**Product: a fixed-wing survey drone that takes off and lands vertically**

**Who needs it and why**
- Survey firms map quarries, forests and pipelines where there is no runway. Multicopters land too soon, and hand-launched wings need open fields.

**Payload (fixed)**
- Mapping camera, 1 kg, looking straight down. Body 90 x 90 x 68 mm; lens 72 mm across and 55 mm long; four M3 threads on a 70 mm square; 12 V, 12 W.

**Targets**
- 70 minutes of mapping per charge at 20 m/s or more, landing with 20% of the charge left.
- Take-off mass 14 kg.
- Full lift at least 1.5 times the weight on a nearly spent battery.
- Span 3.5 m at most. Taken apart, no section longer than 2 m.
- Two people put it together in ten minutes, without tools.
- A spare wing or tail section fits any aircraft.
- Drifting landings: half the weight sideways on one main landing point.
- -10 to 40 °C, light rain.
- The operator can stop all motors even if the autopilot has failed. Switching on never arms them.

**Volume and cost**
- 60 aircraft a year.
- Materials and labour up to €9,000 each, without the camera.
- Tooling up to €15,000 in total.

**Shop and suppliers**
- A small aircraft builder with machining, sheet cutting, bonding, wiring and painting. Regular suppliers laminate, cast, mould, print, form, extrude, weld, bend tube and assemble circuit boards.

**Design reasoning**

**Minutes in the hover, an hour on the wing**

The endurance decides the layout. Four 19-inch rotors that hold up this aircraft draw about 55 A at 44 V. A multicopter would need 55 x 70/60 = 64 Ah for the mapping, or 80 Ah with the reserve. At 4.7 kg for 22 Ah that is 17 kg of battery, more than the whole aircraft may weigh. So it must cruise on a wing.

I could tilt the lift rotors forward and save a motor. But a propeller for hovering has a fine pitch, 5.7 inches. At its top speed of 7,750 rpm it advances 0.145 m x 129 = 18.7 m/s, which is below the cruise speed I want. I keep four fixed lift rotors and add a pusher with an 11-inch pitch. Nothing has to tilt.

My piece list comes to 15.2 kg, plus 0.5 kg of leads: about 155 N. That is over the target. I size everything for it and return to it in the check.

The wing has 0.75 m². With a lift coefficient of 1.3 it stalls at √(2 x 155 / (1.225 x 0.75 x 1.3)) = 16 m/s, so I cruise at 23 m/s. With a lift-to-drag ratio of 13 the drag is 12 N. That is 276 W of thrust power, about 460 W from the battery at 60% efficiency, and 490 W with the avionics: 11 A. Two six-cell 22 Ah packs in series give (22 x 0.8 - 2.75) / 11 = 1.35 h, or 81 minutes, after three minutes of hovering.

I put the packs in series because of the current. At full lift each rotor takes 36 A, and its contacts at the wing root carry 40 A. At half the voltage it would take 72 A.

**Where the rotors fit**

The rotors turn at wing height, so the rear discs must clear the trailing edge. That edge lies 197 mm behind the origin and the blades are 241 mm long, so a rotor can't stand nearer than 438 mm. I take 480 mm, which leaves 42 mm. The front pair stands equally far forward, so all four share the weight, 39 N each. Two booms under the wing, 984 mm apart, carry them.

In the hover a lift motor needs about 0.86 N m against 1.2 rated. At full lift, 71 N, it needs 1.6 against a peak of 1.7, so full lift is for gusts only. The 1.5 times the weight in the brief, 58 N each, takes about 1.6 x 58/71 = 1.3. The pusher needs 0.8 N m in the cruise against 1.2. For a 30 m/s dive I estimate 0.25 N m at a control-surface servo that is rated at 0.5.

A V-tail on the tail cone needs only two surfaces and keeps them ahead of the pusher. A tail on the booms would lengthen both booms by about half a metre.

**Shells without moulds**

Carbon laminate would be lighter. But the wing, tail, booms and legs need 18 handed shells, and with two mould halves each that is 36 moulds. The tooling budget leaves about €400 for each, before the fuselage. So I sinter these shells in PA12, with no tooling. Bought carbon tubes and flats inside most of them carry the bending. Ribs, screw seats and hinge seats come with the shell. In return each hollow needs openings for the powder.

I keep every sintered piece under 600 mm, so that ordinary large machines take it. That settles the span too. At 3.0 m each outer wing is 977 mm of shell in two pieces; at the 3.5 m limit it would need a third. The forward fuselage is 1,060 mm long, so I form it as two halves from ABS sheet, on two tools, and stiffen it with laser-cut plywood frames. Small metal fittings are turned, milled or cut from sheet, none of which needs a mould or die at 60 aircraft a year.

**Getting the loads through the wing root**

For a 3 g gust, 207 N acts 0.61 m outside each root: 126 N m. The joiner is a carbon tube 30 mm square with a 27 mm bore. Its section modulus is about 1,470 mm³, which gives 86 MPa. The outer spar, 20 x 17 mm, carries 61 N m on 375 mm³: 163 MPa.

The joiner is square because of the booms. When the front and rear rotors of one boom differ by 54 N, they twist the wing with 54 x 0.48 = 26 N m. A round joiner would leave all of that to a 0.9 mm skin and one pin. The square one takes its share once its 0.4 mm of play is used up.

A boom's tube is 25 x 23 mm. At 75 N of thrust it sees 32 N m beside its saddle: 74 MPa. Aluminium saddles round the tube take one M5 bolt each from the wing, metal to metal.

Nylon shrinks in the cold and carbon hardly does. An inner panel's 380 mm shortens by about 1.1 mm at -10 °C, so the joiner has 5 mm of room at each end. The outer spar and the tail tube are bonded only over the first 60 mm of their panels and slide on the rest.

**Joints that need no tools**

There are six joints: two at the wing roots, two outside the booms and two at the tail. At each one a tube places the panel and a pin sets its twist. The pin sits in a slotted shoe, so it can't fight the tube. Pins, shoes and locks are bonded on master jigs, so that panels interchange. The plug mates as the panel slides home. A stud pushes a sprung button down 2.1 mm, and the button snaps up behind the stud's head. A thumb on the button frees the panel. The booms stay bolted to the inner panels.

**Standing on three feet**

Two legs rake forward to skids whose toes stand about 170 mm ahead of the centre of gravity. A fin under the tail is the third foot and keeps the pusher off the ground. In a drifting landing 78 N acts on a leg about 0.24 m long: 19 N m. The carbon flat inside it, 5 x 20 mm, sees about 225 MPa.

**Wiring, assembly and service**

The leads run inside, except for about a centimetre beside each motor and in the open well of the pusher's controller. The pusher's supply passes low along the flank, 100 mm or more from the compass. The power board fuses each motor controller, and a switch in their common return cuts all five. It closes only when the board is armed by its button and both run signals of the control receiver are present, so the autopilot has no part in it. Either signal then keeps it closed. They come by separate leads, each with its own supply, one over the camera and one along the left flank: with a single lead, a break would stop the motors in flight.

The strips, rims, frames and tail cone are bonded into the right half, and the left half closes it. The joiner's sleeve and the wing roots follow. The battery and power board come out through the nose hatch, the avionics through the rear hatch and the camera through the belly cover.

**Check against the brief**

- Camera: it fits and has its 12 V supply. It hangs on four rubber dampers over a belly window with a 62 mm opening; whether that shades the corners of the picture is to be tested, and if it does, the window must be wider.
- 70 minutes at 20 m/s or more: to be tested; 81 minutes at 23 m/s by estimate. At 14 kg the same lift coefficient means 21.6 m/s, and hovering and thrust take 83% of the power: the 18 Ah packs then give (18 x 0.8 - 2.3) / 9.3 = 1.3 h, or 78 minutes, also to be tested.
- 14 kg: missed, at 15.7 kg. This is the price of sintered shells. The six wing panels must become carbon laminate, the packs shrink to 18 Ah, and wing and booms move aft to restore the balance, because 4.7 x 4/22 = 0.85 kg less at 333 mm ahead of the centre of gravity shifts it by 0.85 x 333 / 14 = 20 mm. Whether panels and packs together shed the 1.7 kg, and whether the panels' twelve moulds fit into the €15,000, has to be worked out.
- Lift of 1.5 times the weight: to be tested; 4 x 71 / 155 = 1.83 by estimate.
- Span: met, 3.0 m of the 3.5 m allowed. Longest section: met, 1.79 m of 2 m, for the fuselage with probe and pusher.
- No tools: met, with sprung locks and hand-turned wing screws, as long as booms and propellers stay on their sections. Ten minutes: to be tested.
- Interchangeable panels: to be tested.
- Drifting landing: to be tested over the whole path from skid to wing.
- Temperature and light rain: to be tested. The hatches have no seals and the motors are open; a gutter leads rain away from the power board. The avionics hatch has none, and must get one if water reaches the tray.
- Independent stop and disarmed start: provided in the circuit, to be tested. That a stop command drops both run signals is to be tested before the first flight.
- €9,000 and €15,000: not costed; both have to be added up from quotes before release. Tool-free shells, only two forming tools and bought carbon tubes serve them; the laminated wing panels and their moulds will add to both.

Some weak spots stay open. A boom may twist about 1.5 degrees at full pitch control and ring near 17 Hz; whether the autopilot's control loop stays stable with that has to be worked out before the first hover. The control surfaces have no mass balance, so flutter needs a test; if it sets in near 30 m/s or below, they must get balance weights. The pusher's tips clear level ground by only 37 mm; I have to ask the buyer how rough the fields are, and lengthen legs and fin to suit. The tail fin is sized for its own share of the weight, not for a drifting landing; its 5 mm rod has to be calculated for that side load too. And a control receiver that fails stops the motors in flight. The aircraft would fall on whoever is below, so a second receiver must bring one of the two run signals. Until then it flies over no bystanders.

I have yet to put the laminated panels, the smaller packs, the shifted wing and the second receiver into the model that follows. They hold up the release to customers.

design.py (build123d, millimetres) builds the pieces and their assembly, and ends with product, the parts list, where each made piece names the folder of its shop programs. Its other words: bodies: what moves as one, the first standing still; joins: how the copies of a body hold; joints: a tree, each at 0 in the pose drawn; loops: pins that close a linkage; cables: drawn only; order: each copy with the way it comes from, and how far; show: about six seconds of the product at work; yearly: how many are made in a year; spec: the ratings, loads, sizes and flows of such a product; drives: what moves each axis; tools: tool points with their payload; balances: it walks, flies, swims or balances. Part 1 of 4:

FILE: design.py
"""Fixed-wing VTOL survey drone: four lift rotors on two booms, a pusher, ailerons and a V-tail.

x runs along the span (+x is the aircraft's left), y aft from the centre of gravity, z up from the ground.
"""
import math
from collections import defaultdict, namedtuple
from functools import cache

from build123d import *


Foil = namedtuple("Foil", "nose chord thick camber drop")  # drop: fall from nose to trailing edge
Hatch = namedtuple("Hatch", "y0 z0 y1 z1 side lean")  # two seams and the sill between them; side 1 is on top; the rear seam leans aft
Seam = namedtuple("Seam", "stud pin plug pin_d pin_length")  # the fittings on a panel's joint face
Flap = namedtuple("Flap", "foil x0 x1 y z travel horn_x")  # a control surface and its hinge line

# ---------------------------------------------------------------- sizes

SKIN = 0.9  # wing and tail
WALL = 1.3  # tail cone, hatches and booms
SHEET, BOND_LINE = 1.3, 0.12  # the formed halves, and the epoxy on them
LINING = SHEET + BOND_LINE
RIB, END_RIB, FLANGE = 1, 2.5, 2
PLAY = 0.3  # on the diameter of a sintered sleeve
BOND = 0.3  # on the diameter of a bonded seat
PUSH = 0.2  # on the diameter of a close sintered seat
SLIDE = 0.4  # across the sintered lands that slide on the joiner
JIG_BOND = 0.5  # across the seat of a fitting that a jig places while its epoxy cures
REAMED = 0.03  # on the diameter of a hinge bush's bore
LOOSE = 0.6  # on the diameter of what only guides
SEAM_GAP = 0.5
TRAILING_EDGE = 1
INSERT_LENGTH = {2: 4, 3: 4, 4: 6, 5: 10}  # brass heat-set inserts, in holes of d + 1
CLEARANCE = {2: 2.4, 3: 3.4, 4: 4.5, 5: 5.5}
COUNTERSINK = 6.8  # ISO 10642 M3

# Fuselage: y, half width, belly, spine, height of the widest line
FUSELAGE = [
    (-600, 11, 180, 202, 191), (-580, 28, 167, 216, 191), (-540, 53, 149, 235, 193), (-500, 73, 137, 251, 197),
    (-450, 92, 126, 268, 202), (-380, 110, 118, 291, 211), (-300, 122, 117, 315, 221), (-220, 128, 118, 337, 229),
    (-130, 127, 120, 353, 236), (-50, 124, 124, 356, 241), (60, 117, 133, 352, 246), (200, 103, 156, 343, 254),
    (350, 84, 188, 334, 265), (460, 70, 211, 329, 273), (650, 54, 238, 325, 283), (820, 45, 251, 323, 288),
    (930, 41, 257, 322, 290), (1020, 37, 261, 321, 291)]
FUSELAGE_FULL = (2.15, 2.2)  # exponents of the section above and below its widest line
NOSE_Y, _, _, _, PROBE_Z = FUSELAGE[0]
TAIL_END, _, _, _, THRUST_Z = FUSELAGE[-1]
TAIL_JOINT, BUTT_GAP = 460, 0.09
SPIGOT, SEAM_STRIP, KEEL_THICK, LAP = 12, (20, 3), 4.2, 10  # what is bonded under the halves' edges
SILL, RING, TAIL_RING = 12, 14, 10  # widths of a hatch's sill and of the ring frames
NOSE_FRAME_Y, POWER_FRAME_Y, REAR_FRAME_Y = -200, -110, 444
FRAME_LUG = (12, 2, 11)  # on the seam strips
HATCH_R = 6
BELLY_VENTS, BELLY_VENT_X, BELLY_VENT_D = (-372, -354, -336, -318), 24, 12  # in flight the belly's suction draws the bays' air out under the packs, and water leaves there
TAIL_VENTS, TAIL_VENT_Z, TAIL_VENT_D = (945, 961, 977), 284, 11  # its way in under the tail
TAIL_RINGS, EYE_Z, EYE_BORE = (600, 770), 289, 24  # each ring carries an eye for the leads
PLY = 3
NOSE_HATCH = Hatch(-450, 238, -125, 307, 1, 0)
AVIONICS_HATCH = Hatch(110, 319, 420, 302, 1, 0.2)
BELLY_COVER = Hatch(-60, 166, 112, 166, -1, 0)
NOSE_LATCH, AVIONICS_LATCH, LATCH_GRIP = (57, -200), (33, 392), 11
LATCH_BOSS, LATCH_LIFT, RETAINER = 11, 7.5, (7, 3.9, 0.8)  # a washer keeps each wing screw in its hatch
GUTTER, GUTTER_DEPTHS = 9, (7, 9.5, 11.5)  # width; lip, floor and underside below the skin
ROOT_FILLET, FILLET_SAG = 9, 2
FENCE_X, FENCE_Y, FENCE_TOP = 125, 10, 326
PROBE_D, CONE_LENGTH, CONE_LAND, CONE_TIP_D, CONE_SHANK_D, CONE_SHANK = 6, 16, 1, 9, 14, 12
CONE_D, CONE_BORE = 2 * FUSELAGE[0][1], PROBE_D + 0.1
ANTENNAS = [(-70, 357.5), (660, 331)]  # y, height of the pad
ANTENNA_D, ANTENNA_HEIGHT = 32, 69
ANTENNA_PLATE, ANTENNA_SCREWS, SMA_HOLE, ANTENNA_WELL, ANTENNA_BOSS, ANTENNA_BOSS_HOLE = (40, 46, 1.5), (30, 36), 6.5, 16, 6.6, 7.5

# Battery bay
PACK = (61, 206, 91)
PACK_Y, PACK_Z, MAT = -333, 151, 2
TRAY_Z, TRAY_R = PACK_Z - MAT - PLY, 24
TRAY_BEAMS, TRAY_SCREW_X, CRADLE_END = (-415, -255), 45, -125
KEEL_RIB, KEEL_RIB_Z = 3, 127.5  # it ties beams and hoop together
STRAP_Y, STRAP_WIDTH, STRAP_THICK = (-380, -290), 20, 1.5
BAR_D, BAR_LENGTH, BAR_Z, BAR_SEAT_X, BAR_BOSS, BAR_THREAD = 8, 190, 174, 117, 11, 12
BAR_SLEEVE = (12, BAR_D - 0.3, 2 * PACK[0])
PACK_PLAY, BAR_PITCH, BAR_STEPS = 3, 3.5, (-1, 0, 1, 2)  # the bar's four places make the bay 205.5 to 216 long
BAR_Y = PACK_Y + PACK[1] / 2 + PACK_PLAY + BAR_SLEEVE[0] / 2
BAR_ROW_Y, BAR_ROW = BAR_Y + BAR_PITCH * (BAR_STEPS[0] + BAR_STEPS[-1]) / 2, BAR_PITCH * (BAR_STEPS[-1] - BAR_STEPS[0])
STOP_Y, STOP_Z, STOP_SHELF, STOP_PAD = PACK_Y - PACK[1] / 2 - MAT, 212, 18, (116, 28)  # the wall ahead of the packs

# Power board, avionics and camera
BOARD, BOARD_CORNER, BOARD_Z = (150, 120, 1.6), 4, 232
BOARD_HOLES = [*((x, y) for x in (-70, 70) for y in (-55, 55)), (10, -4), (-13, 55)]  # the last two bear the push on the plugs
STANDOFF, STANDOFF_STUD, STANDOFF_THREAD = 8, 8, 6
QS8_AT, XT60_AT = (10, 9), [(x, 50) for x in (52, 26, 0, -26, -52)]  # battery; left rear and front rotor, pusher, right front and rear rotor
GROMMET_BORE, GROMMET_HOLE, GROMMET_D, GROMMET_BARB, LIP = 20, 23, 27, 0.7, 1.5  # an XT60 passes beside two leads
WING_WAY, PUSHER_WAY, SUPPLY_WAY = (95, 268), (95, 236), (22, 153)  # x and z of the power frame's grommets
BUSH_BORE, BUSH_FLANGE, CLIP_BORE, CLIP_HEIGHT = 9, 14, 9, 10
CLIP_X, CLIP_Y = -28, (318, 362)  # on the avionics tray, for the pusher's supply
COMPASS_BYPASS = [(-65, 128, 188), (-62, 252, 196), (-64, 290, 260)]  # that supply passes low along the flank, 100 or more from the compass
QS8, QS8_PITCH, QS8_HOLE = (35, 16, 18), 18, 6.2
XT60, XT60_PITCH, XT60_HOLE = (16, 8, 10), 7.2, 4.4
OUTLETS, SERVO_OUTLETS = [(-52, -54), (-14, -54), (24, -54)], [(60, -22), (60, -38)]  # 5 V, 5 V, 12 V; the regulators' feeds
BUTTON_INLET, RECEIVER_INLETS = (-68, -0.2), [(-33, -54), (62, 10)]  # the arming button; the control receiver's two leads, each with a supply and a run signal
REGULATOR, REGULATOR_AT, TRAY_SLOT = (32, 43, 13), (24, 190), (-22, 250)  # the servos' two supplies hang under the avionics tray
AVIONICS_TRAY, AVIONICS_Y, AVIONICS_Z = (96, 254), 253, 255
AVIONICS_SCREW_Y, AVIONICS_SCREW_X, TRAY_BLOCK = (134, 370), 40, (14, 9, 12)
AVIONICS_FRAME_Y = (AVIONICS_SCREW_Y[0] + TRAY_BLOCK[1] / 2, AVIONICS_SCREW_Y[1] - TRAY_BLOCK[1] / 2 - PLY)
BUTTON_Y, BUTTON_HOLE, BUTTON_GRIP, BUTTON_BOSS = 25, 7.3, 5.5, 12  # on the spine, behind the antenna: an arm over the nose reaches it, 250 from either front rotor's disc
AUTOPILOT, AUTOPILOT_AT, GNSS, GNSS_AT = (44, 94, 17), (-22, 189), (40, 56, 14), (25, 170)
RADIO, RADIO_AT, RECEIVER, RECEIVER_AT = (20, 40, 10), (35, 240), (47, 25, 14), (-22, 272)
AIRSPEED, AIRSPEED_AT = (24, 18, 12), (60, 159)
PUSHER_ESC, PUSHER_ESC_Y, PUSHER_FIN = (70, 35, 21), 530, 10  # it lies in a well under the tail cone, with its fins along the stream outside
ESC_WELL, ESC_WAY, ESC_WAY_AT = (86, 36), (11, 6.5), (10.5, 4.5)  # its leads pass the well's end walls, sealed with silicone: aside, and above the floor
TRAY_WINDOW, TRAY_WINDOW_AT = (48, 56), (10, 326)
CAMERA, CAMERA_Y, CAMERA_Z, CAMERA_SCREWS = (90, 90, 68), 26, 196, (70, 70)
LENS_D, LENS_LENGTH = 72, 55
CAMERA_PLATE, DAMPERS, DAMPER_D, DAMPER_HEIGHT = (130, 94, 2), (116, 76), 10, 12
WINDOW_D, WINDOW_Z = 70, 136

# Wing: NACA 4415
ROOT_X, ROOT_Z, KINK_X, KINK_Z, DIHEDRAL = 135, 290, 520, 294.5, 0.8
ROOT_FOIL, KINK_FOIL, TIP_FOIL = Foil(-93, 310, 0.15, 0.04, 5), Foil(-78, 274, 0.15, 0.04, 4), Foil(-42, 190, 0.15, 0.04, 0)
SPLICE, TIP_START, TIP_RADIUS = 560, 902, 95  # from the kink
TIP = [(8, -41, 187), (16, -38, 181), (24, -32, 171), (32, -22, 156), (40, -7, 136), (46, 10, 114), (50, 29, 88), (52, 52, 54)]  # angle, nose, chord
JOINER, JOINER_R, JOINER_Y, JOINER_Z = (30, 27, 1020), 3, -12, 292  # square, so that it carries the booms' torque: outside, bore, length
JOINER_FLOAT, JOINER_LAND = 5, 30  # room beyond each end, of which frost at -15 C takes 1.4 and a short print 1.1; the length that bears at the root
JOINER_BUFFER = 2 * JOINER_FLOAT  # a foam plug in each end fills that room, and keeps the joiner centred and dry inside
JOINER_SLEEVE, SLEEVE_HOLE, ROOT_DUCT = (33, JOINER[0] + 0.1, 2 * ROOT_X), 44, 36
MAIN_FRAMES_Y = (JOINER_Y - JOINER_SLEEVE[0] / 2 - BOND_LINE - PLY, JOINER_Y + JOINER_SLEEVE[0] / 2 + BOND_LINE)  # the sleeve is bonded between them
SPAR, SPAR_Y, SPAR_STUB = (20, 17, 1000), 20, 200
SPAR_BOND, SPAR_FLOAT = 60, 5  # nylon grows with heat and carbon doesn't: a shell is bonded to its tube only at its root, and slides on the rest
INNER_RIBS, OUTER_RIBS, TIP_RIBS = (200, 265, 330, 378, 425), (60, 120, 180, 240, 300, 412, 462, 512), (630, 700, 770, 840)
SPAR_BRIDGE, BOOM_RIB, CHEEK, COLLAR = 12, 36, 3, 4  # the two blocks that tie the spar to the joiner; the outer one carries the boom
SPLICE_PEGS, SPLICE_PEG = (-40, 82), (6, 6)  # y; diameter and length
SPLICE_FLOAT = 1  # along the chord in the pegs' slots: the spar places the tip, and the pegs set only its twist
KINK_VENTS = [(-20, 22), (152, 8)]  # y, diameter

# V-tail: NACA 0012 at the root, 0009 at the tip
TAIL_ANGLE, TAIL_ROOT, TAIL_TIP = 30.5, 54, 425
TAIL_ROOT_FOIL, TAIL_TIP_FOIL = Foil(810, 205, 0.12, 0, 0), Foil(880, 130, 0.09, 0, 0)
TAIL_CAP = [(433, 884, 124), (440, 892, 113), (445, 905, 95), (449, 925, 66), (451, 945, 36)]  # station, nose, chord
TAIL_TUBE, TAIL_TUBE_Y, TAIL_TUBE_START = (10, 8, 240), 872, 9
TAIL_SLEEVE = (12, TAIL_TUBE[0] + 0.05, TAIL_ROOT - TAIL_TUBE_START + 1)
TAIL_RIBS = (172, 242, 300, 360)

WIRE_D, WIRE_SEAT, FLAP_GAP, LUG = 2, 12, 0.8, 12
WIRE_FLOAT, KNUCKLE = 4, 8  # room at a wire's far end, for the cold; length of a surface's end bearings
HINGE_BUSH, WIRE_WAY = (3.5, WIRE_D + REAMED, 6), 3  # the wire bears only in brass bushes, which are bonded while a straight waxed wire holds them in line
FLAP_RIM, NOTCH_GAP = 0.8, 0.5  # what is left of a surface's ribs and end walls; its play beside the middle hinge
WIRE_HEAD, WIRE_SCREW = (3.2, 1.2), 4  # a set screw in the joint face shuts in each wire's head
WIRE_START = INSERT_LENGTH[WIRE_SCREW] + 0.3
RUDDERVATOR_RAISED = 15
ARM, HORN, PUSHROD, LINK_THICK = 22, 26, 56, 2
HORN_TAB = (6, 26, 1)  # from, to and height, from the hinge
BALL_D, BALL_LENGTH, BALL_AT, LINK_LENGTH, ROD_LENGTH = 4.8, 6, 3.5, 15, 42
SERVO, SERVO_LUGS = (35, 30, 10), [(-12, -11), (-12, 26), (-42.5, 7.5)]
SERVO_ROOM = 0.5  # between a servo's case and the ribs that carry its posts
BAY, BAY_CENTRE, BAY_LEDGE, COVER_Z, COVER_THICK = (52, 45), (-21, 7.5), 6, -7, 1

# Panel locks: a stud's nose pushes a sprung button down, which snaps up behind its head; pressed home, the button frees the panel
STUD_HEAD, STUD_NECK, STUD_REACH, STUD_LAND, STUD_NOSE, STUD_TIP = 7, 4, 16, 1, 6, 1.4
STUD_COLLAR, STUD_FLATS, STUD_D, STUD_THREAD, STUD_RELIEF = (10, 3), 8, 5, 9, 1.6
STUD_LENGTH = STUD_REACH + STUD_LAND + STUD_NOSE
STUD_FLOAT, LOCK_PLAY = 0.6, 0.2  # the stud only holds the panel on: it may stand so far off its axis; the play behind its head
LOCK_BORE = STUD_HEAD + 2 * STUD_FLOAT
LOCK_TRAVEL = (LOCK_BORE - STUD_NECK) / 2
BARREL_D, BARREL_BORE, BARREL_FLAT, BARREL_TOP, BARREL_BOTTOM, BARREL_DRAIN = 15, 11, 6.7, 9, -11.8, 3
CATCH_D, CATCH_TOP, CATCH_BOTTOM, CATCH_FLAT, CATCH_NOTCH, CATCH_CUP = BARREL_BORE - 0.15, BARREL_TOP + 0.5, -8.5, 4, (-7.6, 6.5), (5.8, 5)  # the button, locked
BARREL_FLOOR, BARREL_AT = CATCH_BOTTOM - LOCK_TRAVEL, STUD_REACH - LOCK_PLAY - CATCH_FLAT
KEEPER = (2, 3)  # a set screw stands in the button's notch, and keeps it in and facing the stud
KEEPER_Z = CATCH_NOTCH[0] + STUD_FLOAT + KEEPER[0] / 2
LOCK_WIRE, LOCK_COILS, LOCK_SPRING_D, LOCK_SPRING_FREE = 0.6, 4, 5.5, 9.5  # 6 N locked, 11 N pressed
LOCK_SPRING = (LOCK_SPRING_D, LOCK_SPRING_D - 2 * LOCK_WIRE, round(CATCH_BOTTOM + CATCH_CUP[1] - BARREL_FLOOR, 1))
SEAM_PLATE, SEAM_PLATE_Y = (8, 10, 1), -38  # a bright plate on each side of the root seam; the two meet when the panel is home

# The tube places a panel; its pin only sets the twist, in a shoe whose slot runs toward the tube, and its plug floats
PIN_PLAY, PIN_FLOAT, SHOE_WALL, SHOE_DEPTH, SHOE_R, SLOT_R = 0.05, 1, 1.3, 6, 3, 1.5
PLUG_FLOAT, SERVO_FLOAT = 0.4, 0.8  # each half of the root's connector on its bushes; a servo plug's insert in its frame
ROOT_CONTACTS = (13.7, 6.9, -6.9, -13.7)  # the four power contacts, from the rear one forward
ROOT_PLUG, ROOT_PLUG_BODY, ROOT_PLUG_SCREWS, ROOT_PLUG_RECESS = (12.5, 53), (10.7, 41.3), 47, 4.2  # D-sub shell B, IEC 60807; mated, the flanges lie 6.4 apart
TAPPING_PILOT = 1.7  # for a 2.2 screw in PA12
SERVO_PLUG = (10, 18, 10)

# Booms: y, half width, underside, top, height of the widest line
BOOM_X, BOOM_Z, ROTOR_Y, PYLON_END, BOOM_FULL = 492, 246, 480, 210, (3, 2.2)
PYLON = [(-210, 21, 229, 263, 246), (-160, 21, 229, 265, 246), (-120, 22, 228, 273, 246), (-80, 22, 228, 283, 246),
         (-30, 22, 228, 290, 246), (30, 22, 228, 292, 246), (100, 22, 228, 291, 246), (140, 22, 228, 284, 246),
         (180, 21, 229, 269, 246), (210, 21, 229, 263, 246)]
BOOM_ARM = [(-62, 6, 251, 256, 254), (-60, 14, 247, 260, 254), (-55, 23, 243, 265, 254), (-45, 34, 239, 269, 254),
            (-28, 43, 235, 271, 254), (0, 48, 233, 271, 253), (28, 44, 232, 271, 251), (55, 35, 231, 268, 249),
            (85, 26, 230, 264, 247), (120, 22, 229, 263, 246), *((y, 21, 229, 263, 246) for y in range(150, 271, 20))]  # from the motor's axis toward the wing
BOOM_TUBE = (25, 23, 880)
BOOM_CABLE_X, BOOM_WAY = 16.5, (5.6, 13)  # the controllers' bullet plugs, 5 across, pass these
BOOM_PLUG_X, BOOM_PLUG_Y, BOOM_PLUG_Z, BOOM_DUCT = 10, 100, 271, (34, 24)
BOOM_PEG_AT, BOOM_PEG = 11.6, (4, 4)  # two pegs set each arm's tilt
SADDLE, SADDLE_R, SADDLE_BORE, SADDLE_Z, SADDLE_SIDE = (BOOM_RIB, 12), 15, BOOM_TUBE[0] + 0.2, 272, 14  # a strap round the tube at each bolt
SADDLE_WAY, SADDLE_WAY_D = (10.5, -8.5), 10
SADDLE_LINER = (SADDLE_WAY_D - PUSH, 8.6, SADDLE[1])  # keeps the leads off the metal
HARDPOINTS = [(y, top, top - SADDLE_Z) for y, top in ((-45, 309), (50, 314))]  # y, top, length
HARDPOINT_D, HARDPOINT_HEAD, HARDPOINT_RECESS = 12, (14, 3), (9, 5)
DECK_Z, DECK_OPENING = 265, (58, 58, 12)
MOTOR_PLATE, MOTOR_PLATE_R, MOTOR_PLATE_SCREWS, PLATE_RIM = (74, 96, 3), 30, (32, 78), 2
PLATE_CENTRE_HOLE, VENT, PLATE_VENT_CIRCLE, PLATE_LEAD_Y = 12, 11, 30, -40
LIFT_ESC, LIFT_ESC_Z, LIFT_FIN = (42, 28, 14), 245, 6  # it hangs by its ears, with its fins in the open air under the pod

# Legs: thickness and chord at the top and at the foot
LEG_X, LEG_Y, LEG_SEAT_Z, LEG_SCREWS, LEG_TOP, LEG_END, RAKE = 476, -93, 237, (30, 64), (12, 36), (7.5, 28), 12
FIN_Y, FIN_SEAT_Z, FIN_SCREWS, FIN_TOP, FIN_END = 960, 265, (24, 64), (11, 56), (7.5, 18)
FOOT, FOOT_HEEL, TAIL_FOOT, FOOT_SOCKET = (14, 110, 11), 25, (16, 36, 11), 7
LEG_ROD, LEG_BLOCK_Z = (5, 20, 264), 263  # a carbon flat that runs on past the boom's tube, into a block in the pylon
FIN_ROD, FIN_BOSS = (5, 0, 280), 16  # it runs on into the tail cone

# Drives. Blades: radius, chord, pitch angle, height and lead of the quarter chord, thickness
LIFT_MOTOR_D, LIFT_RING_TOP, LIFT_HUB_TOP, LIFT_BOLTS, LIFT_PROP_SCREWS = 68, 14, 23, 32, 12
LIFT_STACK = (4.5, 13.5)  # the stator's laminations
LIFT_HUB, PROP_WASHER, PROP_PILOT = (26, 4.5), (22, 2), 4
LIFT_BLADE = [(8, 17, 0, 2.3, 4, 0.17), (22, 21, 4, 2.8, 5, 0.14), (36, 29, 9, 3.4, 7, 0.11), (50, 39, 16, 2.6, 10, 0.09), (68, 45, 18, 2.2, 12, 0.08),
              (95, 44, 14, 2.4, 12, 0.07), (130, 38, 11, 2.8, 10, 0.07), (170, 30, 8, 3.2, 7, 0.07), (205, 22, 7, 3.6, 4, 0.07), (228, 15, 6, 3.8, 1, 0.07), (241, 7, 6, 4, -3, 0.08)]
PUSHER_D, PUSHER_LENGTH, PUSHER_SEAT, PUSHER_BOLTS, PUSHER_HUB, PUSHER_SHAFT = 50, 58, 65, 30, (32, 14), 8
PUSHER_BLADE = [(9, 20, 20, 9, 5, 0.4), (30, 24, 32, 10, 5, 0.28), (60, 35, 32, 11, 7, 0.17), (95, 40, 24, 11, 9, 0.12), (130, 37, 18, 10, 9, 0.1),
                (170, 32, 14, 9, 8, 0.09), (210, 25, 11, 8, 6, 0.09), (240, 17, 10, 8, 4, 0.09), (250, 12, 9, 8, 3, 0.09), (254, 6, 9, 8, 1, 0.1)]
FIREWALL, FIREWALL_R, FIREWALL_SCREWS, FIREWALL_VENT_CIRCLE = (72, 58, 3), 27, (50, 33), 32
PHASE_SLOT, PHASE_SLOT_X = (7, 17), 29  # beside the pusher motor's base
ROTOR_ANGLES, PUSHER_ANGLE = {"Left": (0, -25), "Right": (0, 0)}, 3

# ---------------------------------------------------------------- curves and surfaces


def between(rows, y):
    """The sizes at y on a smooth curve through the rows."""
    k = max(0, min(len(rows) - 2, sum(row[0] <= y for row in rows) - 1))
    step = rows[k + 1][0] - rows[k][0]
    t = (y - rows[k][0]) / step

    def slope(i, c):
        a, b = rows[max(i - 1, 0)], rows[min(i + 1, len(rows) - 1)]
        return step * (b[c] - a[c]) / (b[0] - a[0])

    return [(1 - t) ** 2 * ((1 + 2 * t) * rows[k][c] + t * slope(k, c)) + t * t * ((3 - 2 * t) * rows[k + 1][c] + (t - 1) * slope(k + 1, c))
            for c in range(1, len(rows[0]))]


def girth(rows, y, inset=0):
    """Half width, bottom, top and widest line at y, at a depth of inset under the skin."""
    here, behind = between(rows, y), between(rows, y + 0.1)
    return [a + way * inset * math.hypot(1, (b - a) / 0.1) for a, b, way in zip(here, behind, (-1, 1, -1, 0))]


def oval(y, inset=0, rows=FUSELAGE, full=FUSELAGE_FULL):
    """A body's section at y."""
    half, bottom, top, mid = girth(rows, y, inset)
    points = []
    for k in range(13):
        across, up = math.sin(math.pi * k / 12), -math.cos(math.pi * k / 12)
        n = full[up < 0]
        r = (abs(across) ** n + abs(up) ** n) ** (-1 / n)
        points.append(Vector(half * r * across, y, mid + r * up * (top - mid if up > 0 else mid - bottom)))
    way = Vector(half * math.pi / 12, 0, 0)
    left = Edge.make_spline(points, [way, -way], parameters=list(range(13)), scale=False)
    right = Edge.make_spline([Vector(-p.X, y, p.Z) for p in points[::-1]], [-way, way], parameters=list(range(13)), scale=False)
    return Wire([left, right])


def stations(y0, y1):
    count = math.ceil((y1 - y0) / 30)
    return [y0 + (y1 - y0) * k / count for k in range(count + 1)]


@cache
def hull(y0, y1, inset=0):
    """The fuselage from y0 to y1."""
    return Solid.make_loft([oval(y, inset) for y in stations(y0, y1)])


def fairing(rows, y0, y1, inset=0):
    """A length of a boom."""
    return Solid.make_loft([oval(y, inset, rows, BOOM_FULL) for y in (y0, *(row[0] for row in rows if y0 + 1 < row[0] < y1 - 1), y1)])


def flank(y, z, inset=0):
    """Half the fuselage's width at the height z."""
    half, bottom, top, mid = girth(FUSELAGE, y, inset)
    n = FUSELAGE_FULL[z < mid]
    return half * max(0, 1 - (abs(z - mid) / (top - mid if z > mid else mid - bottom)) ** n) ** (1 / n)


def crown(x, y, inset=0):
    """The height of the fuselage's back at x."""
    half, _, top, mid = girth(FUSELAGE, y, inset)
    return mid + (top - mid) * (1 - (abs(x) / half) ** FUSELAGE_FULL[0]) ** (1 / FUSELAGE_FULL[0])


def blend(a, b, t):
    return Foil(*(p + (q - p) * t for p, q in zip(a, b)))


def inner_foil(x):
    return blend(ROOT_FOIL, KINK_FOIL, (x - ROOT_X) / (KINK_X - ROOT_X))


def inner_rise(x):
    return ROOT_Z + (KINK_Z - ROOT_Z) * (x - ROOT_X) / (KINK_X - ROOT_X)


def outer_foil(x):
    return blend(KINK_FOIL, TIP_FOIL, x / TIP_START)


def tail_foil(x):
    return blend(TAIL_ROOT_FOIL, TAIL_TIP_FOIL, (x - TAIL_ROOT) / (TAIL_TIP - TAIL_ROOT))


def skins(foil, y):
    """Lower and upper surface of a NACA four-digit section at y, from its mean line at 30% of the chord."""
    u = max(0, (y - foil.nose) / foil.chord)
    arch = u * (0.8 - u) / 0.16 if u < 0.4 else (0.2 + u * (0.8 - u)) / 0.36
    mean = foil.camber * foil.chord * (arch - 0.9375) - foil.drop * (u - 0.3)
    half = 5 * foil.thick * foil.chord * (0.2969 * u ** 0.5 - 0.126 * u - 0.3516 * u ** 2 + 0.2843 * u ** 3 - 0.1036 * u ** 4)
    half += u * min(TRAILING_EDGE, foil.chord / 40) / 2
    return mean - half, mean + half


def middle(foil, y):
    return sum(skins(foil, y)) / 2


def thickness(foil, y):
    low, high = skins(foil, y)
    return high - low


def room_end(foil, inset):
    """Where the room inside a section runs out toward the trailing edge."""
    y = foil.nose + foil.chord
    while inset > 0 and thickness(foil, y) < 2 * inset + 1.5:
        y -= 0.5
    return y


def foil_points(foil, inset=0):
    """From the trailing edge over the back, round the nose and along the underside."""
    length = room_end(foil, inset) - foil.nose

    def point(t):
        y = foil.nose + length * (1 - math.cos(t * math.pi / 2))
        return Vector(0, y, skins(foil, y)[t < 0])

    ts = [k / 12 for k in range(-12, 13)]
    return [point(t) + Vector(1, 0, 0).cross((point(t + 1e-4) - point(t - 1e-4)).normalized()) * inset for t in ts]


def outline(points):
    return Wire([Edge.make_spline(points, parameters=list(range(len(points)))), Edge.make_line(points[-1], points[0])])


def section(foil, place, inset=0):
    return outline(foil_points(foil, inset)).moved(place)


def panel(foil_at, x0, x1, inset=0):
    """A straight tapered length of wing or tail."""
    return Solid.make_loft([section(foil_at(x), Pos(x, 0, 0), inset) for x in (x0, x1)], ruled=True)


# ---------------------------------------------------------------- places

ORIGIN, FLIP = Location(), Rot(0, 180, 0)
X, Y, Z = Vector(1, 0, 0), Vector(0, 1, 0), Vector(0, 0, 1)


def spot(x, y, z, up=Z):
    """A place whose z points along up, with its y aft (or upright, where z lies along the flight path)."""
    across = Y.cross(up)
    return Plane((x, y, z), x_dir=across if across.length > 0.1 else Z.cross(up), z_dir=up).location


def other(place, flat=False):
    """The same place on the right side, for a piece that is mirrored in its x or, if flat, symmetric in its z."""
    plane, way = Plane(place), 1 if flat else -1
    origin, x_dir, z_dir = (Vector(-v.X, v.Y, v.Z) for v in (plane.origin, plane.x_dir, plane.z_dir))
    return Plane(origin, x_dir=x_dir * way, z_dir=z_dir * -way).location


def both(*places):
    return [*places, *map(other, places)]


def corners(size, at=ORIGIN):
    return [at * Pos(x * size[0] / 2, y * size[1] / 2, 0) for x in (-1, 1) for y in (-1, 1)]


def circle(d, count, start=45):
    return [Rot(0, 0, start + 360 * k / count) * Pos(d / 2, 0, 0) for k in range(count)]


def raised(places, by):
    return [place * Pos(0, 0, by) for place in places]


def within(frames, places):
    return [frame * place for frame in frames for place in places]


def latch_places(x, y):
    normal = Vector(crown(x, y) - crown(x + 1, y), crown(x, y) - crown(x, y + 1), 1).normalized()
    return both(spot(x, y, crown(x, y), normal) * Pos(0, 0, 0.5))


def seam(foil, x, z, stud_y, plug_y, pin_y, pin_d, pin_length, pin_raised=0):
    stud = spot(x, stud_y, z + skins(foil, stud_y)[1] - BARREL_TOP, X)
    return Seam(stud, spot(x, pin_y, z + middle(foil, pin_y) + pin_raised, X), spot(x, plug_y, z + middle(foil, plug_y), X), pin_d, pin_length)


def seam_plate_place(way):
    """On the wing's upper skin, inboard (way -1) or outboard (way 1) of the root seam."""
    here, behind = (ROOT_Z + skins(ROOT_FOIL, SEAM_PLATE_Y + step)[1] for step in (0, 1))
    return spot(ROOT_X + way * (SEAM_PLATE[0] / 2 + 0.1), SEAM_PLATE_Y, here, Vector(0, here - behind, 1)) * Pos(0, 0, -SEAM_PLATE[2])


def barrel_place(stud):
    return stud * Plane((0, 0, BARREL_AT), x_dir=Y, z_dir=-X).location


OUTER = Pos(KINK_X, 0, KINK_Z) * Rot(0, -DIHEDRAL, 0)
TAIL = Pos(0, 0, THRUST_Z) * Rot(0, -TAIL_ANGLE, 0)
ROOT_SEAM = seam(ROOT_FOIL, ROOT_X, ROOT_Z, 26, 76, 134, 6, 40)
OUTER_SEAM = seam(KINK_FOIL, 0, 0, 48, 78, 130, 6, 36)
TAIL_SEAM = seam(TAIL_ROOT_FOIL, TAIL_ROOT, 0, 898, 926, 974, 4, 24, 0.8)  # the pin stands off the chord, so that a panel fits only its own side
RIGHT_TAIL_SEAM = Seam(*map(other, TAIL_SEAM[:3]), *TAIL_SEAM[3:])
AILERON = Flap(outer_foil, 330, 870, 105, -2.6, 20, 391)
RUDDERVATOR = Flap(tail_foil, 76, 408, 956, 0, 25, 153)
AILERON_LUG, RUDDERVATOR_LUG = SPLICE - LUG / 2, TAIL_RIBS[1]  # their middle hinges
AILERON_WIRE = round(AILERON.x1 + FLAP_GAP + WIRE_SEAT - WIRE_START, 1)
RUDDERVATOR_WIRE = round(RUDDERVATOR.x1 + FLAP_GAP + WIRE_SEAT - TAIL_ROOT - WIRE_START, 1)


def servo_place(flap):
    """The servo's shaft, in the plane of its arm; it leans with the lower skin, where its cover lies flush."""
    y, foil = flap.y - PUSHROD, flap.foil(flap.horn_x)
    front, back = (skins(foil, y + BAY_CENTRE[1] + way * (BAY[1] / 2 + BAY_LEDGE))[0] for way in (-1, 1))
    lean = math.degrees(math.atan2(back - front, BAY[1] + 2 * BAY_LEDGE))
    return Pos(flap.horn_x, y, skins(foil, y)[0] + 0.3 - COVER_Z + COVER_THICK) * Rot(lean, 0, 0)


def hinge_place(flap, turn=0):
    return Pos(0, flap.y, flap.z) * Rot(turn, 0, 0)


def panel_knuckles(flap, lug):
    """The mouths of a panel's three hinge bushes, about the hinge line."""
    return [spot(flap.x0 - FLAP_GAP, 0, 0, X), spot(lug + LUG / 2, 0, 0, X), spot(flap.x1 + FLAP_GAP, 0, 0, -X)]


def surface_knuckles(flap, lug):
    """The three that face them in the surface."""
    return [spot(flap.x0, 0, 0, -X), spot(lug + LUG / 2 + NOTCH_GAP, 0, 0, -X), spot(flap.x1, 0, 0, X)]


def belly_place(y):
    """On the keel line, with its x aft along it and its z outward."""
    (_, here, _, _), (_, behind, _, _) = girth(FUSELAGE, y), girth(FUSELAGE, y + 1)
    return Plane((0, y, here), x_dir=(0, 1, behind - here), z_dir=(0, behind - here, -1)).location


def arm_angle(flap, turn):
    """The angle of the servo's arm that sets a surface to turn."""
    reach = (hinge_place(flap, turn) * Pos(flap.horn_x, 0, -HORN)).position - servo_place(flap).position
    return math.degrees(math.atan2(reach.Z, reach.Y) - math.acos((ARM ** 2 + reach.length ** 2 - PUSHROD ** 2) / (2 * ARM * reach.length)))


SERVO_SEATS = [Pos(x, y, 1) * FLIP for x, y in SERVO_LUGS]
COVER_SEATS = corners((BAY[0] + BAY_LEDGE, BAY[1] + BAY_LEDGE), Pos(*BAY_CENTRE, COVER_Z) * FLIP)
ROOT_PLUG_SEATS = [Pos(0, way * ROOT_PLUG_SCREWS / 2, -ROOT_PLUG_RECESS) for way in (-1, 1)]
NOSE_LATCHES, AVIONICS_LATCHES = latch_places(*NOSE_LATCH), latch_places(*AVIONICS_LATCH)
TRAY_SEATS = both(*(Pos(TRAY_SCREW_X, y, TRAY_Z) for y in TRAY_BEAMS))
AVIONICS_SEATS = both(*(Pos(AVIONICS_SCREW_X, y, AVIONICS_Z) for y in AVIONICS_SCREW_Y))
BAR_SEATS = both(spot(BAR_SEAT_X, BAR_Y, BAR_Z, X))
BELLY_SEATS = both(*(spot(round(flank(y, BELLY_COVER.z0)) - 9, y, BELLY_COVER.z0, -Z) for y in (BELLY_COVER.y0 + 16, BELLY_COVER.y1 - 16)))
DAMPER_SEATS = corners(DAMPERS, spot(0, CAMERA_Y, CAMERA_Z + DAMPER_HEIGHT, -Z))
ANTENNA_PADS = [Pos(0, y, z) for y, z in ANTENNAS]
SKIN_HOLES = [(JOINER_Y, JOINER_Z, SLEEVE_HOLE), (ROOT_SEAM.plug.position.Y, ROOT_Z, ROOT_DUCT)]  # y, z, diameter
BAR_SLOT = (BAR_BOSS + 1, BAR_ROW + BAR_BOSS + 1)
BELLY_VENT_PLACES = [Pos(BELLY_VENT_X, y, girth(FUSELAGE, y)[1]) for y in BELLY_VENTS]
POWER_FRAME = spot(0, POWER_FRAME_Y, 0, -Y)
BOARD_PLACE = POWER_FRAME * Pos(0, BOARD_Z, PLY + STANDOFF)
BOARD_SEATS = [BOARD_PLACE * Pos(*hole) for hole in BOARD_HOLES]
GROMMETS = [Pos(way * x, z) for x, z in (WING_WAY, PUSHER_WAY, SUPPLY_WAY) for way in (-1, 1)]
PROBE_PLACE = spot(0, NOSE_Y, PROBE_Z, -Y)
BUTTON_PLACE = Pos(0, BUTTON_Y, round(crown(0, BUTTON_Y) + 0.5, 1))
PUSHER_ESC_PLACE = belly_place(PUSHER_ESC_Y) * Pos(0, 0, PUSHER_FIN - PUSHER_ESC[2])
FIREWALL_PLACE = spot(0, TAIL_END, THRUST_Z, Y)
FIN_SEATS = corners(FIN_SCREWS, spot(0, FIN_Y, FIN_SEAT_Z, -Z))
LEG_SEATS = corners(LEG_SCREWS, spot(0, LEG_Y, LEG_SEAT_Z, -Z))
BOOM_SEATS = [Pos(0, y, SADDLE_Z) for y, _, _ in HARDPOINTS]
BOOM_PLUGS = [Pos(way * BOOM_PLUG_X, BOOM_PLUG_Y, BOOM_PLUG_Z) * Rot(0, 0, 90) for way in (1, -1)]  # front and rear rotor
SPLICE_SEATS = [spot(SPLICE, y, middle(outer_foil(SPLICE), y), X) for y in SPLICE_PEGS]
DECK_SEATS = corners(MOTOR_PLATE_SCREWS, Pos(0, 0, DECK_Z))
BOOM = Pos(BOOM_X, 0, 0)


def esc_seats(size, at=ORIGIN):
    return [at * Pos(way * (size[0] / 2 + 3.5), 0, 0) for way in (-1, 1)]


def foot_place(x, y, top, way):
    """Where a leg that leaves (x, y, top) and rakes forward (way -1) or aft (way 1) meets its foot."""
    return Pos(x, y + way * (top - FOOT[2]) * math.tan(math.radians(RAKE)), FOOT[2]) * Rot(0, 0, 90 + 90 * way)


LEG_FOOT, FIN_FOOT = foot_place(LEG_X - BOOM_X, LEG_Y, LEG_SEAT_Z, -1), foot_place(0, FIN_Y, FIN_SEAT_Z, 1)
ROD_IN_FOOT = Rot(-RAKE, 0, 0) * Pos(0, 0, -FOOT_SOCKET)

# ---------------------------------------------------------------- features

UP, DOWN, CUT = (Align.CENTER, Align.CENTER, Align.MIN), (Align.CENTER, Align.CENTER, Align.MAX), Mode.SUBTRACT


def post(places, d, z0, z1, mode=Mode.ADD):
    """A cylinder from z0 to z1 at each place."""
    with Locations(*raised(places, min(z0, z1))):
        Cylinder(d / 2, abs(z1 - z0), align=UP, mode=mode)


def pad(places, size, z0, z1, mode=Mode.ADD, radius=0):
    """A block of size[0] by size[1] from z0 to z1 at each place."""
    with BuildSketch(*(Plane(place) for place in raised(places, min(z0, z1)))) as plan:
        RectangleRounded(*size[:2], radius) if radius else Rectangle(*size[:2])
    extrude(plan.sketch, abs(z1 - z0), mode=mode)


def oblong(places, size, z0, z1, mode=Mode.ADD):
    """A slot's shape, size[0] wide and size[1] long along y, from z0 to z1 at each place."""
    with BuildSketch(*(Plane(place) for place in raised(places, min(z0, z1)))) as plan:
        SlotOverall(size[1], size[0], rotation=90)
    extrude(plan.sketch, abs(z1 - z0), mode=mode)


def socket(places, d, depth, lead=0.6):
    """A bore under each place, with a lead-in at its mouth."""
    with BuildPart() as tool:
        with BuildSketch(Plane.XZ):
            Polygon((0, 1), (0, -depth), (d / 2, -depth), (d / 2, -lead), (d / 2 + lead + 0.2, 0.2), (d / 2 + lead + 0.2, 1), align=None)
        revolve(axis=Axis.Z)
    add([tool.part.moved(place) for place in places], mode=CUT)


def slotted_socket(places, d, stretch, depth, lead=0.6):
    """A slot along y under each place, with a lead-in at its mouth."""
    with BuildPart() as tool:
        for z, width in ((-depth, d), (-lead, d), (0.2, d + 2 * lead + 0.4)):
            with BuildSketch(Plane.XY.offset(z)):
                SlotCenterToCenter(stretch, width, rotation=90)
        loft(ruled=True)
    add([tool.part.moved(place) for place in places], mode=CUT)


def peg(places, d, length):
    """A locating peg with a lead-in, standing on each place."""
    with BuildPart() as tool:
        turned((0, -1), (d / 2, -1), (d / 2, length - 0.8), (d / 2 - 0.8, length), (0, length))
    add([tool.part.moved(place) for place in places])


def corner_radius(side):
    return JOINER_R + (side - JOINER[0]) / 2


def square(places, side, z0, z1, mode=Mode.ADD):
    """The joiner's section, grown or shrunk to this width."""
    pad(places, (side, side), z0, z1, mode, corner_radius(side))


def square_socket(places, side, depth, lead=0.6):
    """A square bore under each place, with a lead-in at its mouth."""
    with BuildPart() as tool:
        for z, width in ((-depth, side), (-lead, side), (0.2, side + 2 * lead + 0.4)):
            with BuildSketch(Plane.XY.offset(z)):
                RectangleRounded(width, width, corner_radius(width))
        loft(ruled=True)
    add([tool.part.moved(place) for place in places], mode=CUT)


def insert_holes(places, d):
    post(places, d + 1, 0.5, -INSERT_LENGTH[d] - 1.5, CUT)


def turned(*points, mode=Mode.ADD):
    """A body of revolution about z, from its (radius, z) outline."""
    with BuildSketch(Plane.XZ) as half:
        Polygon(*points, align=None)
    revolve(half.sketch, Axis.Z, mode=mode)


def window(foil, y0, y1):
    """A lightening hole in a rib, from y0 to y1."""
    y = (y0 + y1) / 2
    with Locations((y, middle(foil, y))):
        Ellipse((y1 - y0) / 2, min(0.3 * thickness(foil, y), 0.45 * (y1 - y0)), mode=CUT)


def ribs(foil_at, spans, windows, rise=lambda x: 0):
    """Ribs across the room inside a panel."""
    webs = []
    for x in spans:
        foil = foil_at(x)
        with BuildSketch(Plane.YZ.offset(x - RIB / 2).shift_origin((x - RIB / 2, 0, rise(x)))) as web:
            with Locations((foil.nose + foil.chord / 2, 0)):
                Rectangle(foil.chord + 20, 80)
            for y0, y1 in windows(foil):
                window(foil, y0, y1)
        webs += web.sketch.faces()
    extrude(webs, RIB, mode=CUT)


def ring_frame(y, eye=False):
    """A ring frame across the room inside the tail cone; an eye on a cross bar carries the leads."""
    with BuildPart() as frame:
        pad([spot(0, y, THRUST_Z, Y)], (200, 200), -FLANGE / 2, FLANGE / 2)
        extrude(Face(oval(y, TAIL_RING)), FLANGE, both=True, mode=CUT)
        if eye:
            centre = [spot(0, y, EYE_Z, Y)]
            pad(centre, (200, 8), -FLANGE / 2, FLANGE / 2)
            post(centre, EYE_BORE + 6, -3, 3)
            post(centre, EYE_BORE, -3, 3, CUT)
    add(frame.part, mode=CUT)


def sill_height(hatch, y):
    return hatch.z0 + (hatch.z1 - hatch.z0) * (y - hatch.y0) / (hatch.y1 - hatch.y0)


def hatch_outline(hatch, longer=0, deeper=0):
    """In y and z: down the front seam, along the sill and up the rear seam."""
    y0, y1, out = hatch.y0 - longer, hatch.y1 + longer, hatch.side * 130
    z0, z1 = (sill_height(hatch, y) - hatch.side * deeper for y in (y0, y1))
    return [(y0, z0 + out), (y0, z0), (y1, z1), (y1 + hatch.lean * abs(out), z1 + out)]


def hatch_space(hatch, longer=0, deeper=0):
    """All that lies beyond a hatch's sill, between its two seams."""
    with BuildPart() as space:
        with BuildSketch(Plane.YZ) as side:
            Polygon(*hatch_outline(hatch, longer, deeper)[::hatch.side], align=None)
            fillet(side.vertices(), HATCH_R + deeper)
        extrude(amount=150, both=True)
    return space.part


def under(hatch, inset):
    """The fuselage at a depth under the skin, a little longer than a hatch and its rim."""
    return hull(hatch.y0 - 2 * LAP, hatch.y1 + 2 * LAP, inset)


def hatchway(hatch):
    """Takes a hatch's space out of its rim and opens the sill."""
    add(hatch_space(hatch), mode=CUT)
    add(under(hatch, SILL) & hatch_space(hatch, FLANGE + 1, FLANGE + 1), mode=CUT)


def latch_arch(hatch, y, latches):
    """The arch under a hatch that its two wing screws go into."""
    with BuildPart() as arch:
        extrude(Face(oval(y, LATCH_GRIP + 0.5)), 1.5, both=True)
        extrude(Face(oval(y, LATCH_GRIP + 13)), 2, both=True, mode=CUT)
        add(hatch_space(hatch, 0, 8), mode=Mode.INTERSECT)
        post(latches, LATCH_BOSS, -LATCH_GRIP, -LATCH_GRIP - 11)
        post(latches, 14, -LATCH_GRIP, 0, CUT)
    add(arch.part)
    insert_holes(raised(latches, -LATCH_GRIP), 4)


def lid(hatch):
    """A hatch cut from the skin, with a flange along its edges."""
    # The fuselage is vented, and the hatches lie on their sills without foam seals
    add(under(hatch, 0) & hatch_space(hatch, -SEAM_GAP))
    add(under(hatch, WALL) & hatch_space(hatch, -SEAM_GAP - 1.5, -1.5), mode=CUT)
    add(under(hatch, SILL - 4), mode=CUT)


def shoe_size(d, grow=0):
    return d + 2 * SHOE_WALL + grow, d + 2 * (PIN_FLOAT + SHOE_WALL) + grow

def seam_bosses(fittings, outboard, frames=(ORIGIN,), power=False):
    """Solid seats behind a joint face, taken out of the room."""
    way = FLIP if outboard else ORIGIN
    studs, pins, plugs = (within(frames, [place * way]) for place in fittings[:3])
    pad(plugs, [side + 5 for side in ROOT_PLUG] if power else (SERVO_PLUG[0] + 4, SERVO_PLUG[1] + 4), 1, -SERVO_PLUG[2] - 2, CUT)
    if outboard:
        post(pins, fittings.pin_d + 4, 1, -pin_depth(fittings) - 2, CUT)
        post(studs, STUD_COLLAR[0] + 4, 1, -STUD_LENGTH - 2.5, CUT)
        post(within(frames, [barrel_place(fittings.stud)]), BARREL_D + 4, -50, 30, CUT)
    else:
        pad(pins, shoe_size(fittings.pin_d, 4), 1, -SHOE_DEPTH - 2, CUT, SHOE_R + 2)
        post(studs, STUD_COLLAR[0] + 4, 1, -INSERT_LENGTH[STUD_D] - 3, CUT)


def seam_plate_boss(way):
    pad([seam_plate_place(way)], [side + 3 for side in SEAM_PLATE[:2]], -1.5, 5, CUT)
    post([seam_plate_place(way)], 6, -8.5, 0, CUT)


def seam_plate_seat(way):
    pad([seam_plate_place(way)], [side + 0.4 for side in SEAM_PLATE[:2]], 0, 5, CUT)
    post([seam_plate_place(way)], TAPPING_PILOT, -7, 1, CUT)


def barrel_plan(play=0):
    """The flat faces the joint, and turns the barrel's cross bore toward the stud."""
    with BuildSketch() as plan:
        Circle((BARREL_D + play) / 2)
        with Locations((0, BARREL_FLAT + play / 2)):
            Rectangle(BARREL_D, BARREL_D, align=(Align.CENTER, Align.MIN), mode=CUT)
    return plan.sketch


def pin_depth(fittings):
    return fittings.pin_length / 2 + 2


def seam_holes(fittings, outboard, frames=(ORIGIN,), power=False):
    """The seats of a joint face's stud or barrel, shoe or pin, and plug.

    Shoe, pin, barrel and servo plug are bonded on a master jig of the mating face, which takes its place from the tube: any panel fits any aircraft.
    """
    way = FLIP if outboard else ORIGIN
    studs, pins, plugs = (within(frames, [place * way]) for place in fittings[:3])
    if power:
        pad(plugs, [side + 2 * PLUG_FLOAT + 0.4 for side in ROOT_PLUG], 1, -ROOT_PLUG_RECESS, CUT, 1)
        pad(plugs, [side + 2 * PLUG_FLOAT + PUSH for side in ROOT_PLUG_BODY], 0, -SERVO_PLUG[2] - 3, CUT, 2)
        post(within(plugs, ROOT_PLUG_SEATS), TAPPING_PILOT, 1, -SERVO_PLUG[2], CUT)
    else:
        pad(plugs, (SERVO_PLUG[0] + JIG_BOND, SERVO_PLUG[1] + JIG_BOND), 1, -SERVO_PLUG[2], CUT)
        pad(plugs, (SERVO_PLUG[0] - 2, SERVO_PLUG[1] - 3), 0, -SERVO_PLUG[2] - 3, CUT, 1)
    if outboard:
        barrels = within(frames, [barrel_place(fittings.stud)])
        socket(pins, fittings.pin_d + JIG_BOND, fittings.pin_length / 2)
        socket(studs, STUD_COLLAR[0] + 2 * STUD_FLOAT + PUSH, STUD_LENGTH + 1)
        for place in raised(barrels, BARREL_BOTTOM):
            extrude(place * barrel_plan(JIG_BOND), 30, mode=CUT)
        post(barrels, BARREL_DRAIN + 1, 0, -50, CUT)
    else:
        pad(pins, shoe_size(fittings.pin_d, JIG_BOND), 1, -SHOE_DEPTH, CUT, SHOE_R + JIG_BOND / 2)
        oblong(pins, shoe_size(fittings.pin_d, -SHOE_WALL), 0, -pin_depth(fittings), CUT)
        insert_holes(studs, STUD_D)


def nose_radius(flap, x):
    return thickness(flap.foil(x), flap.y) / 2


def cove(flap, grow=0):
    """The cut-out in a panel in which a control surface turns."""
    wires = []
    for x in (flap.x0 - FLAP_GAP - 2 * grow, flap.x1 + FLAP_GAP + 2 * grow):
        r = nose_radius(flap, x) + FLAP_GAP
        lip, r = -0.6 * r - grow, r + grow
        z = math.sqrt(r * r - lip * lip)
        back = Wire.make_polygon([(x, lip, -z), (x, lip, -30), (x, 120, -30), (x, 120, 30), (x, lip, 30), (x, lip, z)], close=False)
        wires.append(Wire([*back.edges(), Edge.make_three_point_arc((x, lip, z), (x, -r, 0), (x, lip, -z))]))
    return Solid.make_loft(wires, ruled=True).moved(hinge_place(flap))


def on_hinge(flap):
    return [hinge_place(flap) * spot(0, 0, 0, X)]


def wire_end(flap, root):
    """Where a hinge wire's hole meets the joint face."""
    return hinge_place(flap) * spot(root, 0, 0, -X)


def wire_boss(flap, root):
    """The seat of the screw that shuts a hinge wire in, taken out of the room."""
    post([wire_end(flap, root)], WIRE_SCREW + 5, 1, -KNUCKLE - 3, CUT)


def hinge_lug(flap, x):
    """The middle hinge, which stands out of the cove."""
    with BuildSketch(Plane.YZ.offset(x - LUG / 2)) as side:
        with Locations((flap.y, flap.z)):
            Circle(3.5)
            Rectangle(nose_radius(flap, x) + FLAP_GAP + 0.4, 5, align=(Align.MAX, Align.CENTER))
    extrude(side.sketch, LUG)


def wire_way(flap, root, end, guides):
    """A hinge wire's way from the joint face outward: the seat of its head, then a wide hole with a lead-in at each guide."""
    post(on_hinge(flap), WIRE_D + LOOSE, root, end, CUT)
    post(on_hinge(flap), WIRE_WAY, root + KNUCKLE + 2, end, CUT)
    insert_holes([wire_end(flap, root)], WIRE_SCREW)
    socket([wire_end(flap, x) for x in guides], WIRE_WAY, 2, 0.8)


def bush_seats(mouths):
    socket(mouths, HINGE_BUSH[0] + BOND, HINGE_BUSH[2], 0.3)


def servo_frame(flap, spar_y):
    """The ledge and bosses of a servo's bay, taken out of the room. Two ribs tie the servo's posts to the spar and the cove, and arch over its case."""
    at = servo_place(flap)
    with BuildPart() as frame:
        pad([Pos(flap.horn_x + x, (spar_y + flap.y) / 2) for x in sorted({x for x, _ in SERVO_LUGS})], (RIB, flap.y - spar_y), -30, 30)
        pad([at * Pos(*BAY_CENTRE)], BAY, -30, SERVO_SEATS[0].position.Z, CUT)
        pad([at * Pos(*BAY_CENTRE)], (BAY[0], SERVO[1] + 2 * SERVO_ROOM), 0, SERVO[2] / 2 + SERVO_ROOM, CUT)
        pad([at * Pos(*BAY_CENTRE)], [side + 2 * BAY_LEDGE + 3 for side in BAY], -20, COVER_Z + 1.5, radius=4)
        post(within([at], COVER_SEATS), 6.5, 0, -7)
        post(within([at], SERVO_SEATS), 6.5, 0, -30)
    add(frame.part, mode=CUT)


def servo_bay(flap):
    at = servo_place(flap)
    pad([at * Pos(*BAY_CENTRE)], [side + 2 * BAY_LEDGE + 0.6 for side in BAY], -20, COVER_Z, CUT, 3.3)
    pad([at * Pos(*BAY_CENTRE)], BAY, -20, COVER_Z + 2, CUT, 3)
    insert_holes(within([at], COVER_SEATS + SERVO_SEATS), 2)


def mirrored(part):
    with BuildPart() as right:
        add(mirror(part, Plane.YZ, mode=Mode.PRIVATE))
    return right.part


# ---------------------------------------------------------------- fuselage


@cache
def make_left_skin():
    with BuildPart() as skin:
        add(hull(NOSE_Y, TAIL_JOINT))
        add(hull(NOSE_Y, TAIL_JOINT, SHEET), mode=CUT)
        pad([spot(BUTT_GAP, (NOSE_Y + TAIL_JOINT) / 2, 240, X)], (300, TAIL_JOINT - NOSE_Y - 2 * BUTT_GAP), 0, 150, Mode.INTERSECT)
        add([hatch_space(hatch) for hatch in (NOSE_HATCH, AVIONICS_HATCH, BELLY_COVER)], mode=CUT)
        for y, z, d in SKIN_HOLES:
            post([spot(0, y, z, X)], d, 0, 150, CUT)
        oblong([spot(0, BAR_ROW_Y, BAR_Z, X)], BAR_SLOT, 0, 150, CUT)
        post(BELLY_VENT_PLACES, BELLY_VENT_D, -5, 15, CUT)
        post([BUTTON_PLACE], BUTTON_BOSS + 1, 0, -10, CUT)
        post(ANTENNA_PADS[:1], ANTENNA_WELL, 0, -10, CUT)
        post(corners(ANTENNA_SCREWS, ANTENNA_PADS[0]), ANTENNA_BOSS_HOLE, 0, -10, CUT)
    return skin.part


def make_right_skin():
    return mirrored(make_left_skin())


def frame_lugs(frames, side):
    """A pair of lugs on a seam's strip for each frame, which stands between them."""
    for y in frames:
        foot = Pos(0, y + PLY / 2, girth(FUSELAGE, y + PLY / 2, LINING)[1 + (side > 0)])
        pad([foot * Pos(0, way * (PLY + PUSH + FRAME_LUG[1]) / 2) for way in (-1, 1)], FRAME_LUG, -side * 2, -side * FRAME_LUG[2])


def seam_strip(y0, y1, side, thick, frames):
    """A strip that is bonded under the halves' seam, along the spine (side 1) or the keel (side -1)."""
    with BuildPart() as strip:
        add(hull(y0 - 5, y1 + 5, LINING))
        pad([Pos(0, (y0 + y1) / 2, 260)], (SEAM_STRIP[0], y1 - y0), 0, side * 150, Mode.INTERSECT)
        add(hull(y0 - 5, y1 + 5, LINING + thick), mode=CUT)
        frame_lugs(frames, side)
    return strip.part


def make_spine_strip():
    """Its boss stands through the skins, and gives the arming button a flat seat."""
    with BuildPart() as strip:
        add(seam_strip(ANTENNAS[0][0] + ANTENNA_PLATE[1] / 2, AVIONICS_HATCH.y0 - LAP - PUSH, 1, SEAM_STRIP[1], MAIN_FRAMES_Y))
        post([BUTTON_PLACE], BUTTON_BOSS, 0, -BUTTON_GRIP)
        post([BUTTON_PLACE], BUTTON_HOLE, 1, -10, CUT)
    return strip.part


def make_keel_strip():
    return seam_strip(BELLY_COVER.y1 + LAP + PUSH, REAR_FRAME_Y - PUSH, -1, KEEL_THICK, AVIONICS_FRAME_Y)


def make_nose_block():
    """Carries the probe's cone, and runs aft under both seams."""
    length = NOSE_HATCH.y0 - LAP - 1 - NOSE_Y
    with BuildPart() as extent:
        pad([PROBE_PLACE], (100, 100), 1, -CONE_SHANK)
        pad([PROBE_PLACE], (SEAM_STRIP[0], 200), 0, -length)
    with BuildPart() as block:
        add(hull(NOSE_Y, NOSE_HATCH.y0, LINING) & extent.part)
        add(hull(NOSE_Y + CONE_SHANK, NOSE_HATCH.y0, LINING + KEEL_THICK), mode=CUT)
        socket([PROBE_PLACE], CONE_SHANK_D + BOND, CONE_SHANK + 1, 0.4)
    return block.part


def make_battery_cradle():
    """Two beams for the tray, a wall ahead of the packs and a hoop with a row of holes for the stop bar behind them, on a ribbed strip under the keel seam."""
    y0, y1 = NOSE_HATCH.y0 - LAP, CRADLE_END
    beams, shelf = [Pos(0, y, TRAY_Z) for y in TRAY_BEAMS], [Pos(0, STOP_Y - STOP_SHELF / 2, STOP_Z)]
    with BuildPart() as extent:
        pad([Pos(0, (y0 + y1) / 2, TRAY_Z)], (SEAM_STRIP[0], y1 - y0), -60, 0)
        pad(beams, (300, 14), -60, 0)
        pad([Pos(0, BAR_ROW_Y, BAR_Z)], (300, BAR_ROW + 18), -90, 14)
        pad(shelf, (300, STOP_SHELF), -100, 0)
    with BuildPart() as room:
        add(hull(y0 - 5, y1 + 5, LINING + SEAM_STRIP[1]))
        pad(beams, (300, FLANGE), -60, 1, CUT)
        pad([Pos(0, (TRAY_BEAMS[0] + BAR_ROW_Y) / 2, KEEL_RIB_Z)], (KEEL_RIB, BAR_ROW_Y - TRAY_BEAMS[0]), -20, 0, CUT)
        post(TRAY_SEATS, 8, 1, -60, CUT)
        pad([Pos(0, STOP_Y, STOP_Z)], (300, 2 * FLANGE), -100, 1, CUT)
        pad(shelf, (300, STOP_SHELF + 2), -PLY, 1, CUT)
        post([spot(0, y, TRAY_Z - 11, Y) for y in TRAY_BEAMS], 14, -2, 2)  # drains, and the way for the probe's hoses
        pad([spot(0, STOP_Y, TRAY_Z + 7, Y)], (90, 44), -3, 3, radius=21)
    with BuildPart() as cradle:
        add(hull(y0 - 5, y1 + 5, LINING) & extent.part)
        add(room.part, mode=CUT)
        oblong(both(spot(BAR_SEAT_X, BAR_ROW_Y, BAR_Z, X)), (BAR_BOSS, BAR_ROW + BAR_BOSS), 0, BAR_LENGTH / 2 - BAR_SEAT_X)
        for step in BAR_STEPS:
            post(within(BAR_SEATS, [Pos(0, step * BAR_PITCH)]), CLEARANCE[4], 1, -30, CUT)
        insert_holes(TRAY_SEATS, 3)
        frame_lugs([NOSE_FRAME_Y], -1)
    return cradle.part


def hatch_rim(hatch, latch_y, latches):
    """A sill round a hatch's opening, with a lap that is bonded under the skins."""
    with BuildPart() as rim:
        add(under(hatch, LINING) & hatch_space(hatch, LAP, LAP))
        add(under(hatch, LINING + SEAM_STRIP[1]) - hatch_space(hatch, FLANGE, FLANGE), mode=CUT)
        hatchway(hatch)
        latch_arch(hatch, latch_y, latches)
    return rim.part


def make_nose_rim():
    """A gutter under the rear seam leads rain round to the flanks, clear of the power board."""
    y, z = NOSE_HATCH.y1, NOSE_HATCH.z1
    lip, floor, underside = (hull(y - 2 * GUTTER, y + GUTTER, depth) for depth in GUTTER_DEPTHS)
    with BuildPart() as trough:
        pad([Pos(0, y + (1 - GUTTER) / 2, z)], (300, GUTTER + 1), -3, 60)
        add(floor, mode=Mode.INTERSECT)
    with BuildPart() as edge:
        pad([Pos(0, y - GUTTER, z)], (300, WALL), 6, 60)
        add(lip, mode=Mode.INTERSECT)
    with BuildPart() as rim:
        add(hatch_rim(NOSE_HATCH, NOSE_LATCH[1], NOSE_LATCHES))
        add([trough.part - underside, edge.part - underside])
    return rim.part


def make_avionics_rim():
    return hatch_rim(AVIONICS_HATCH, AVIONICS_LATCH[1], AVIONICS_LATCHES)
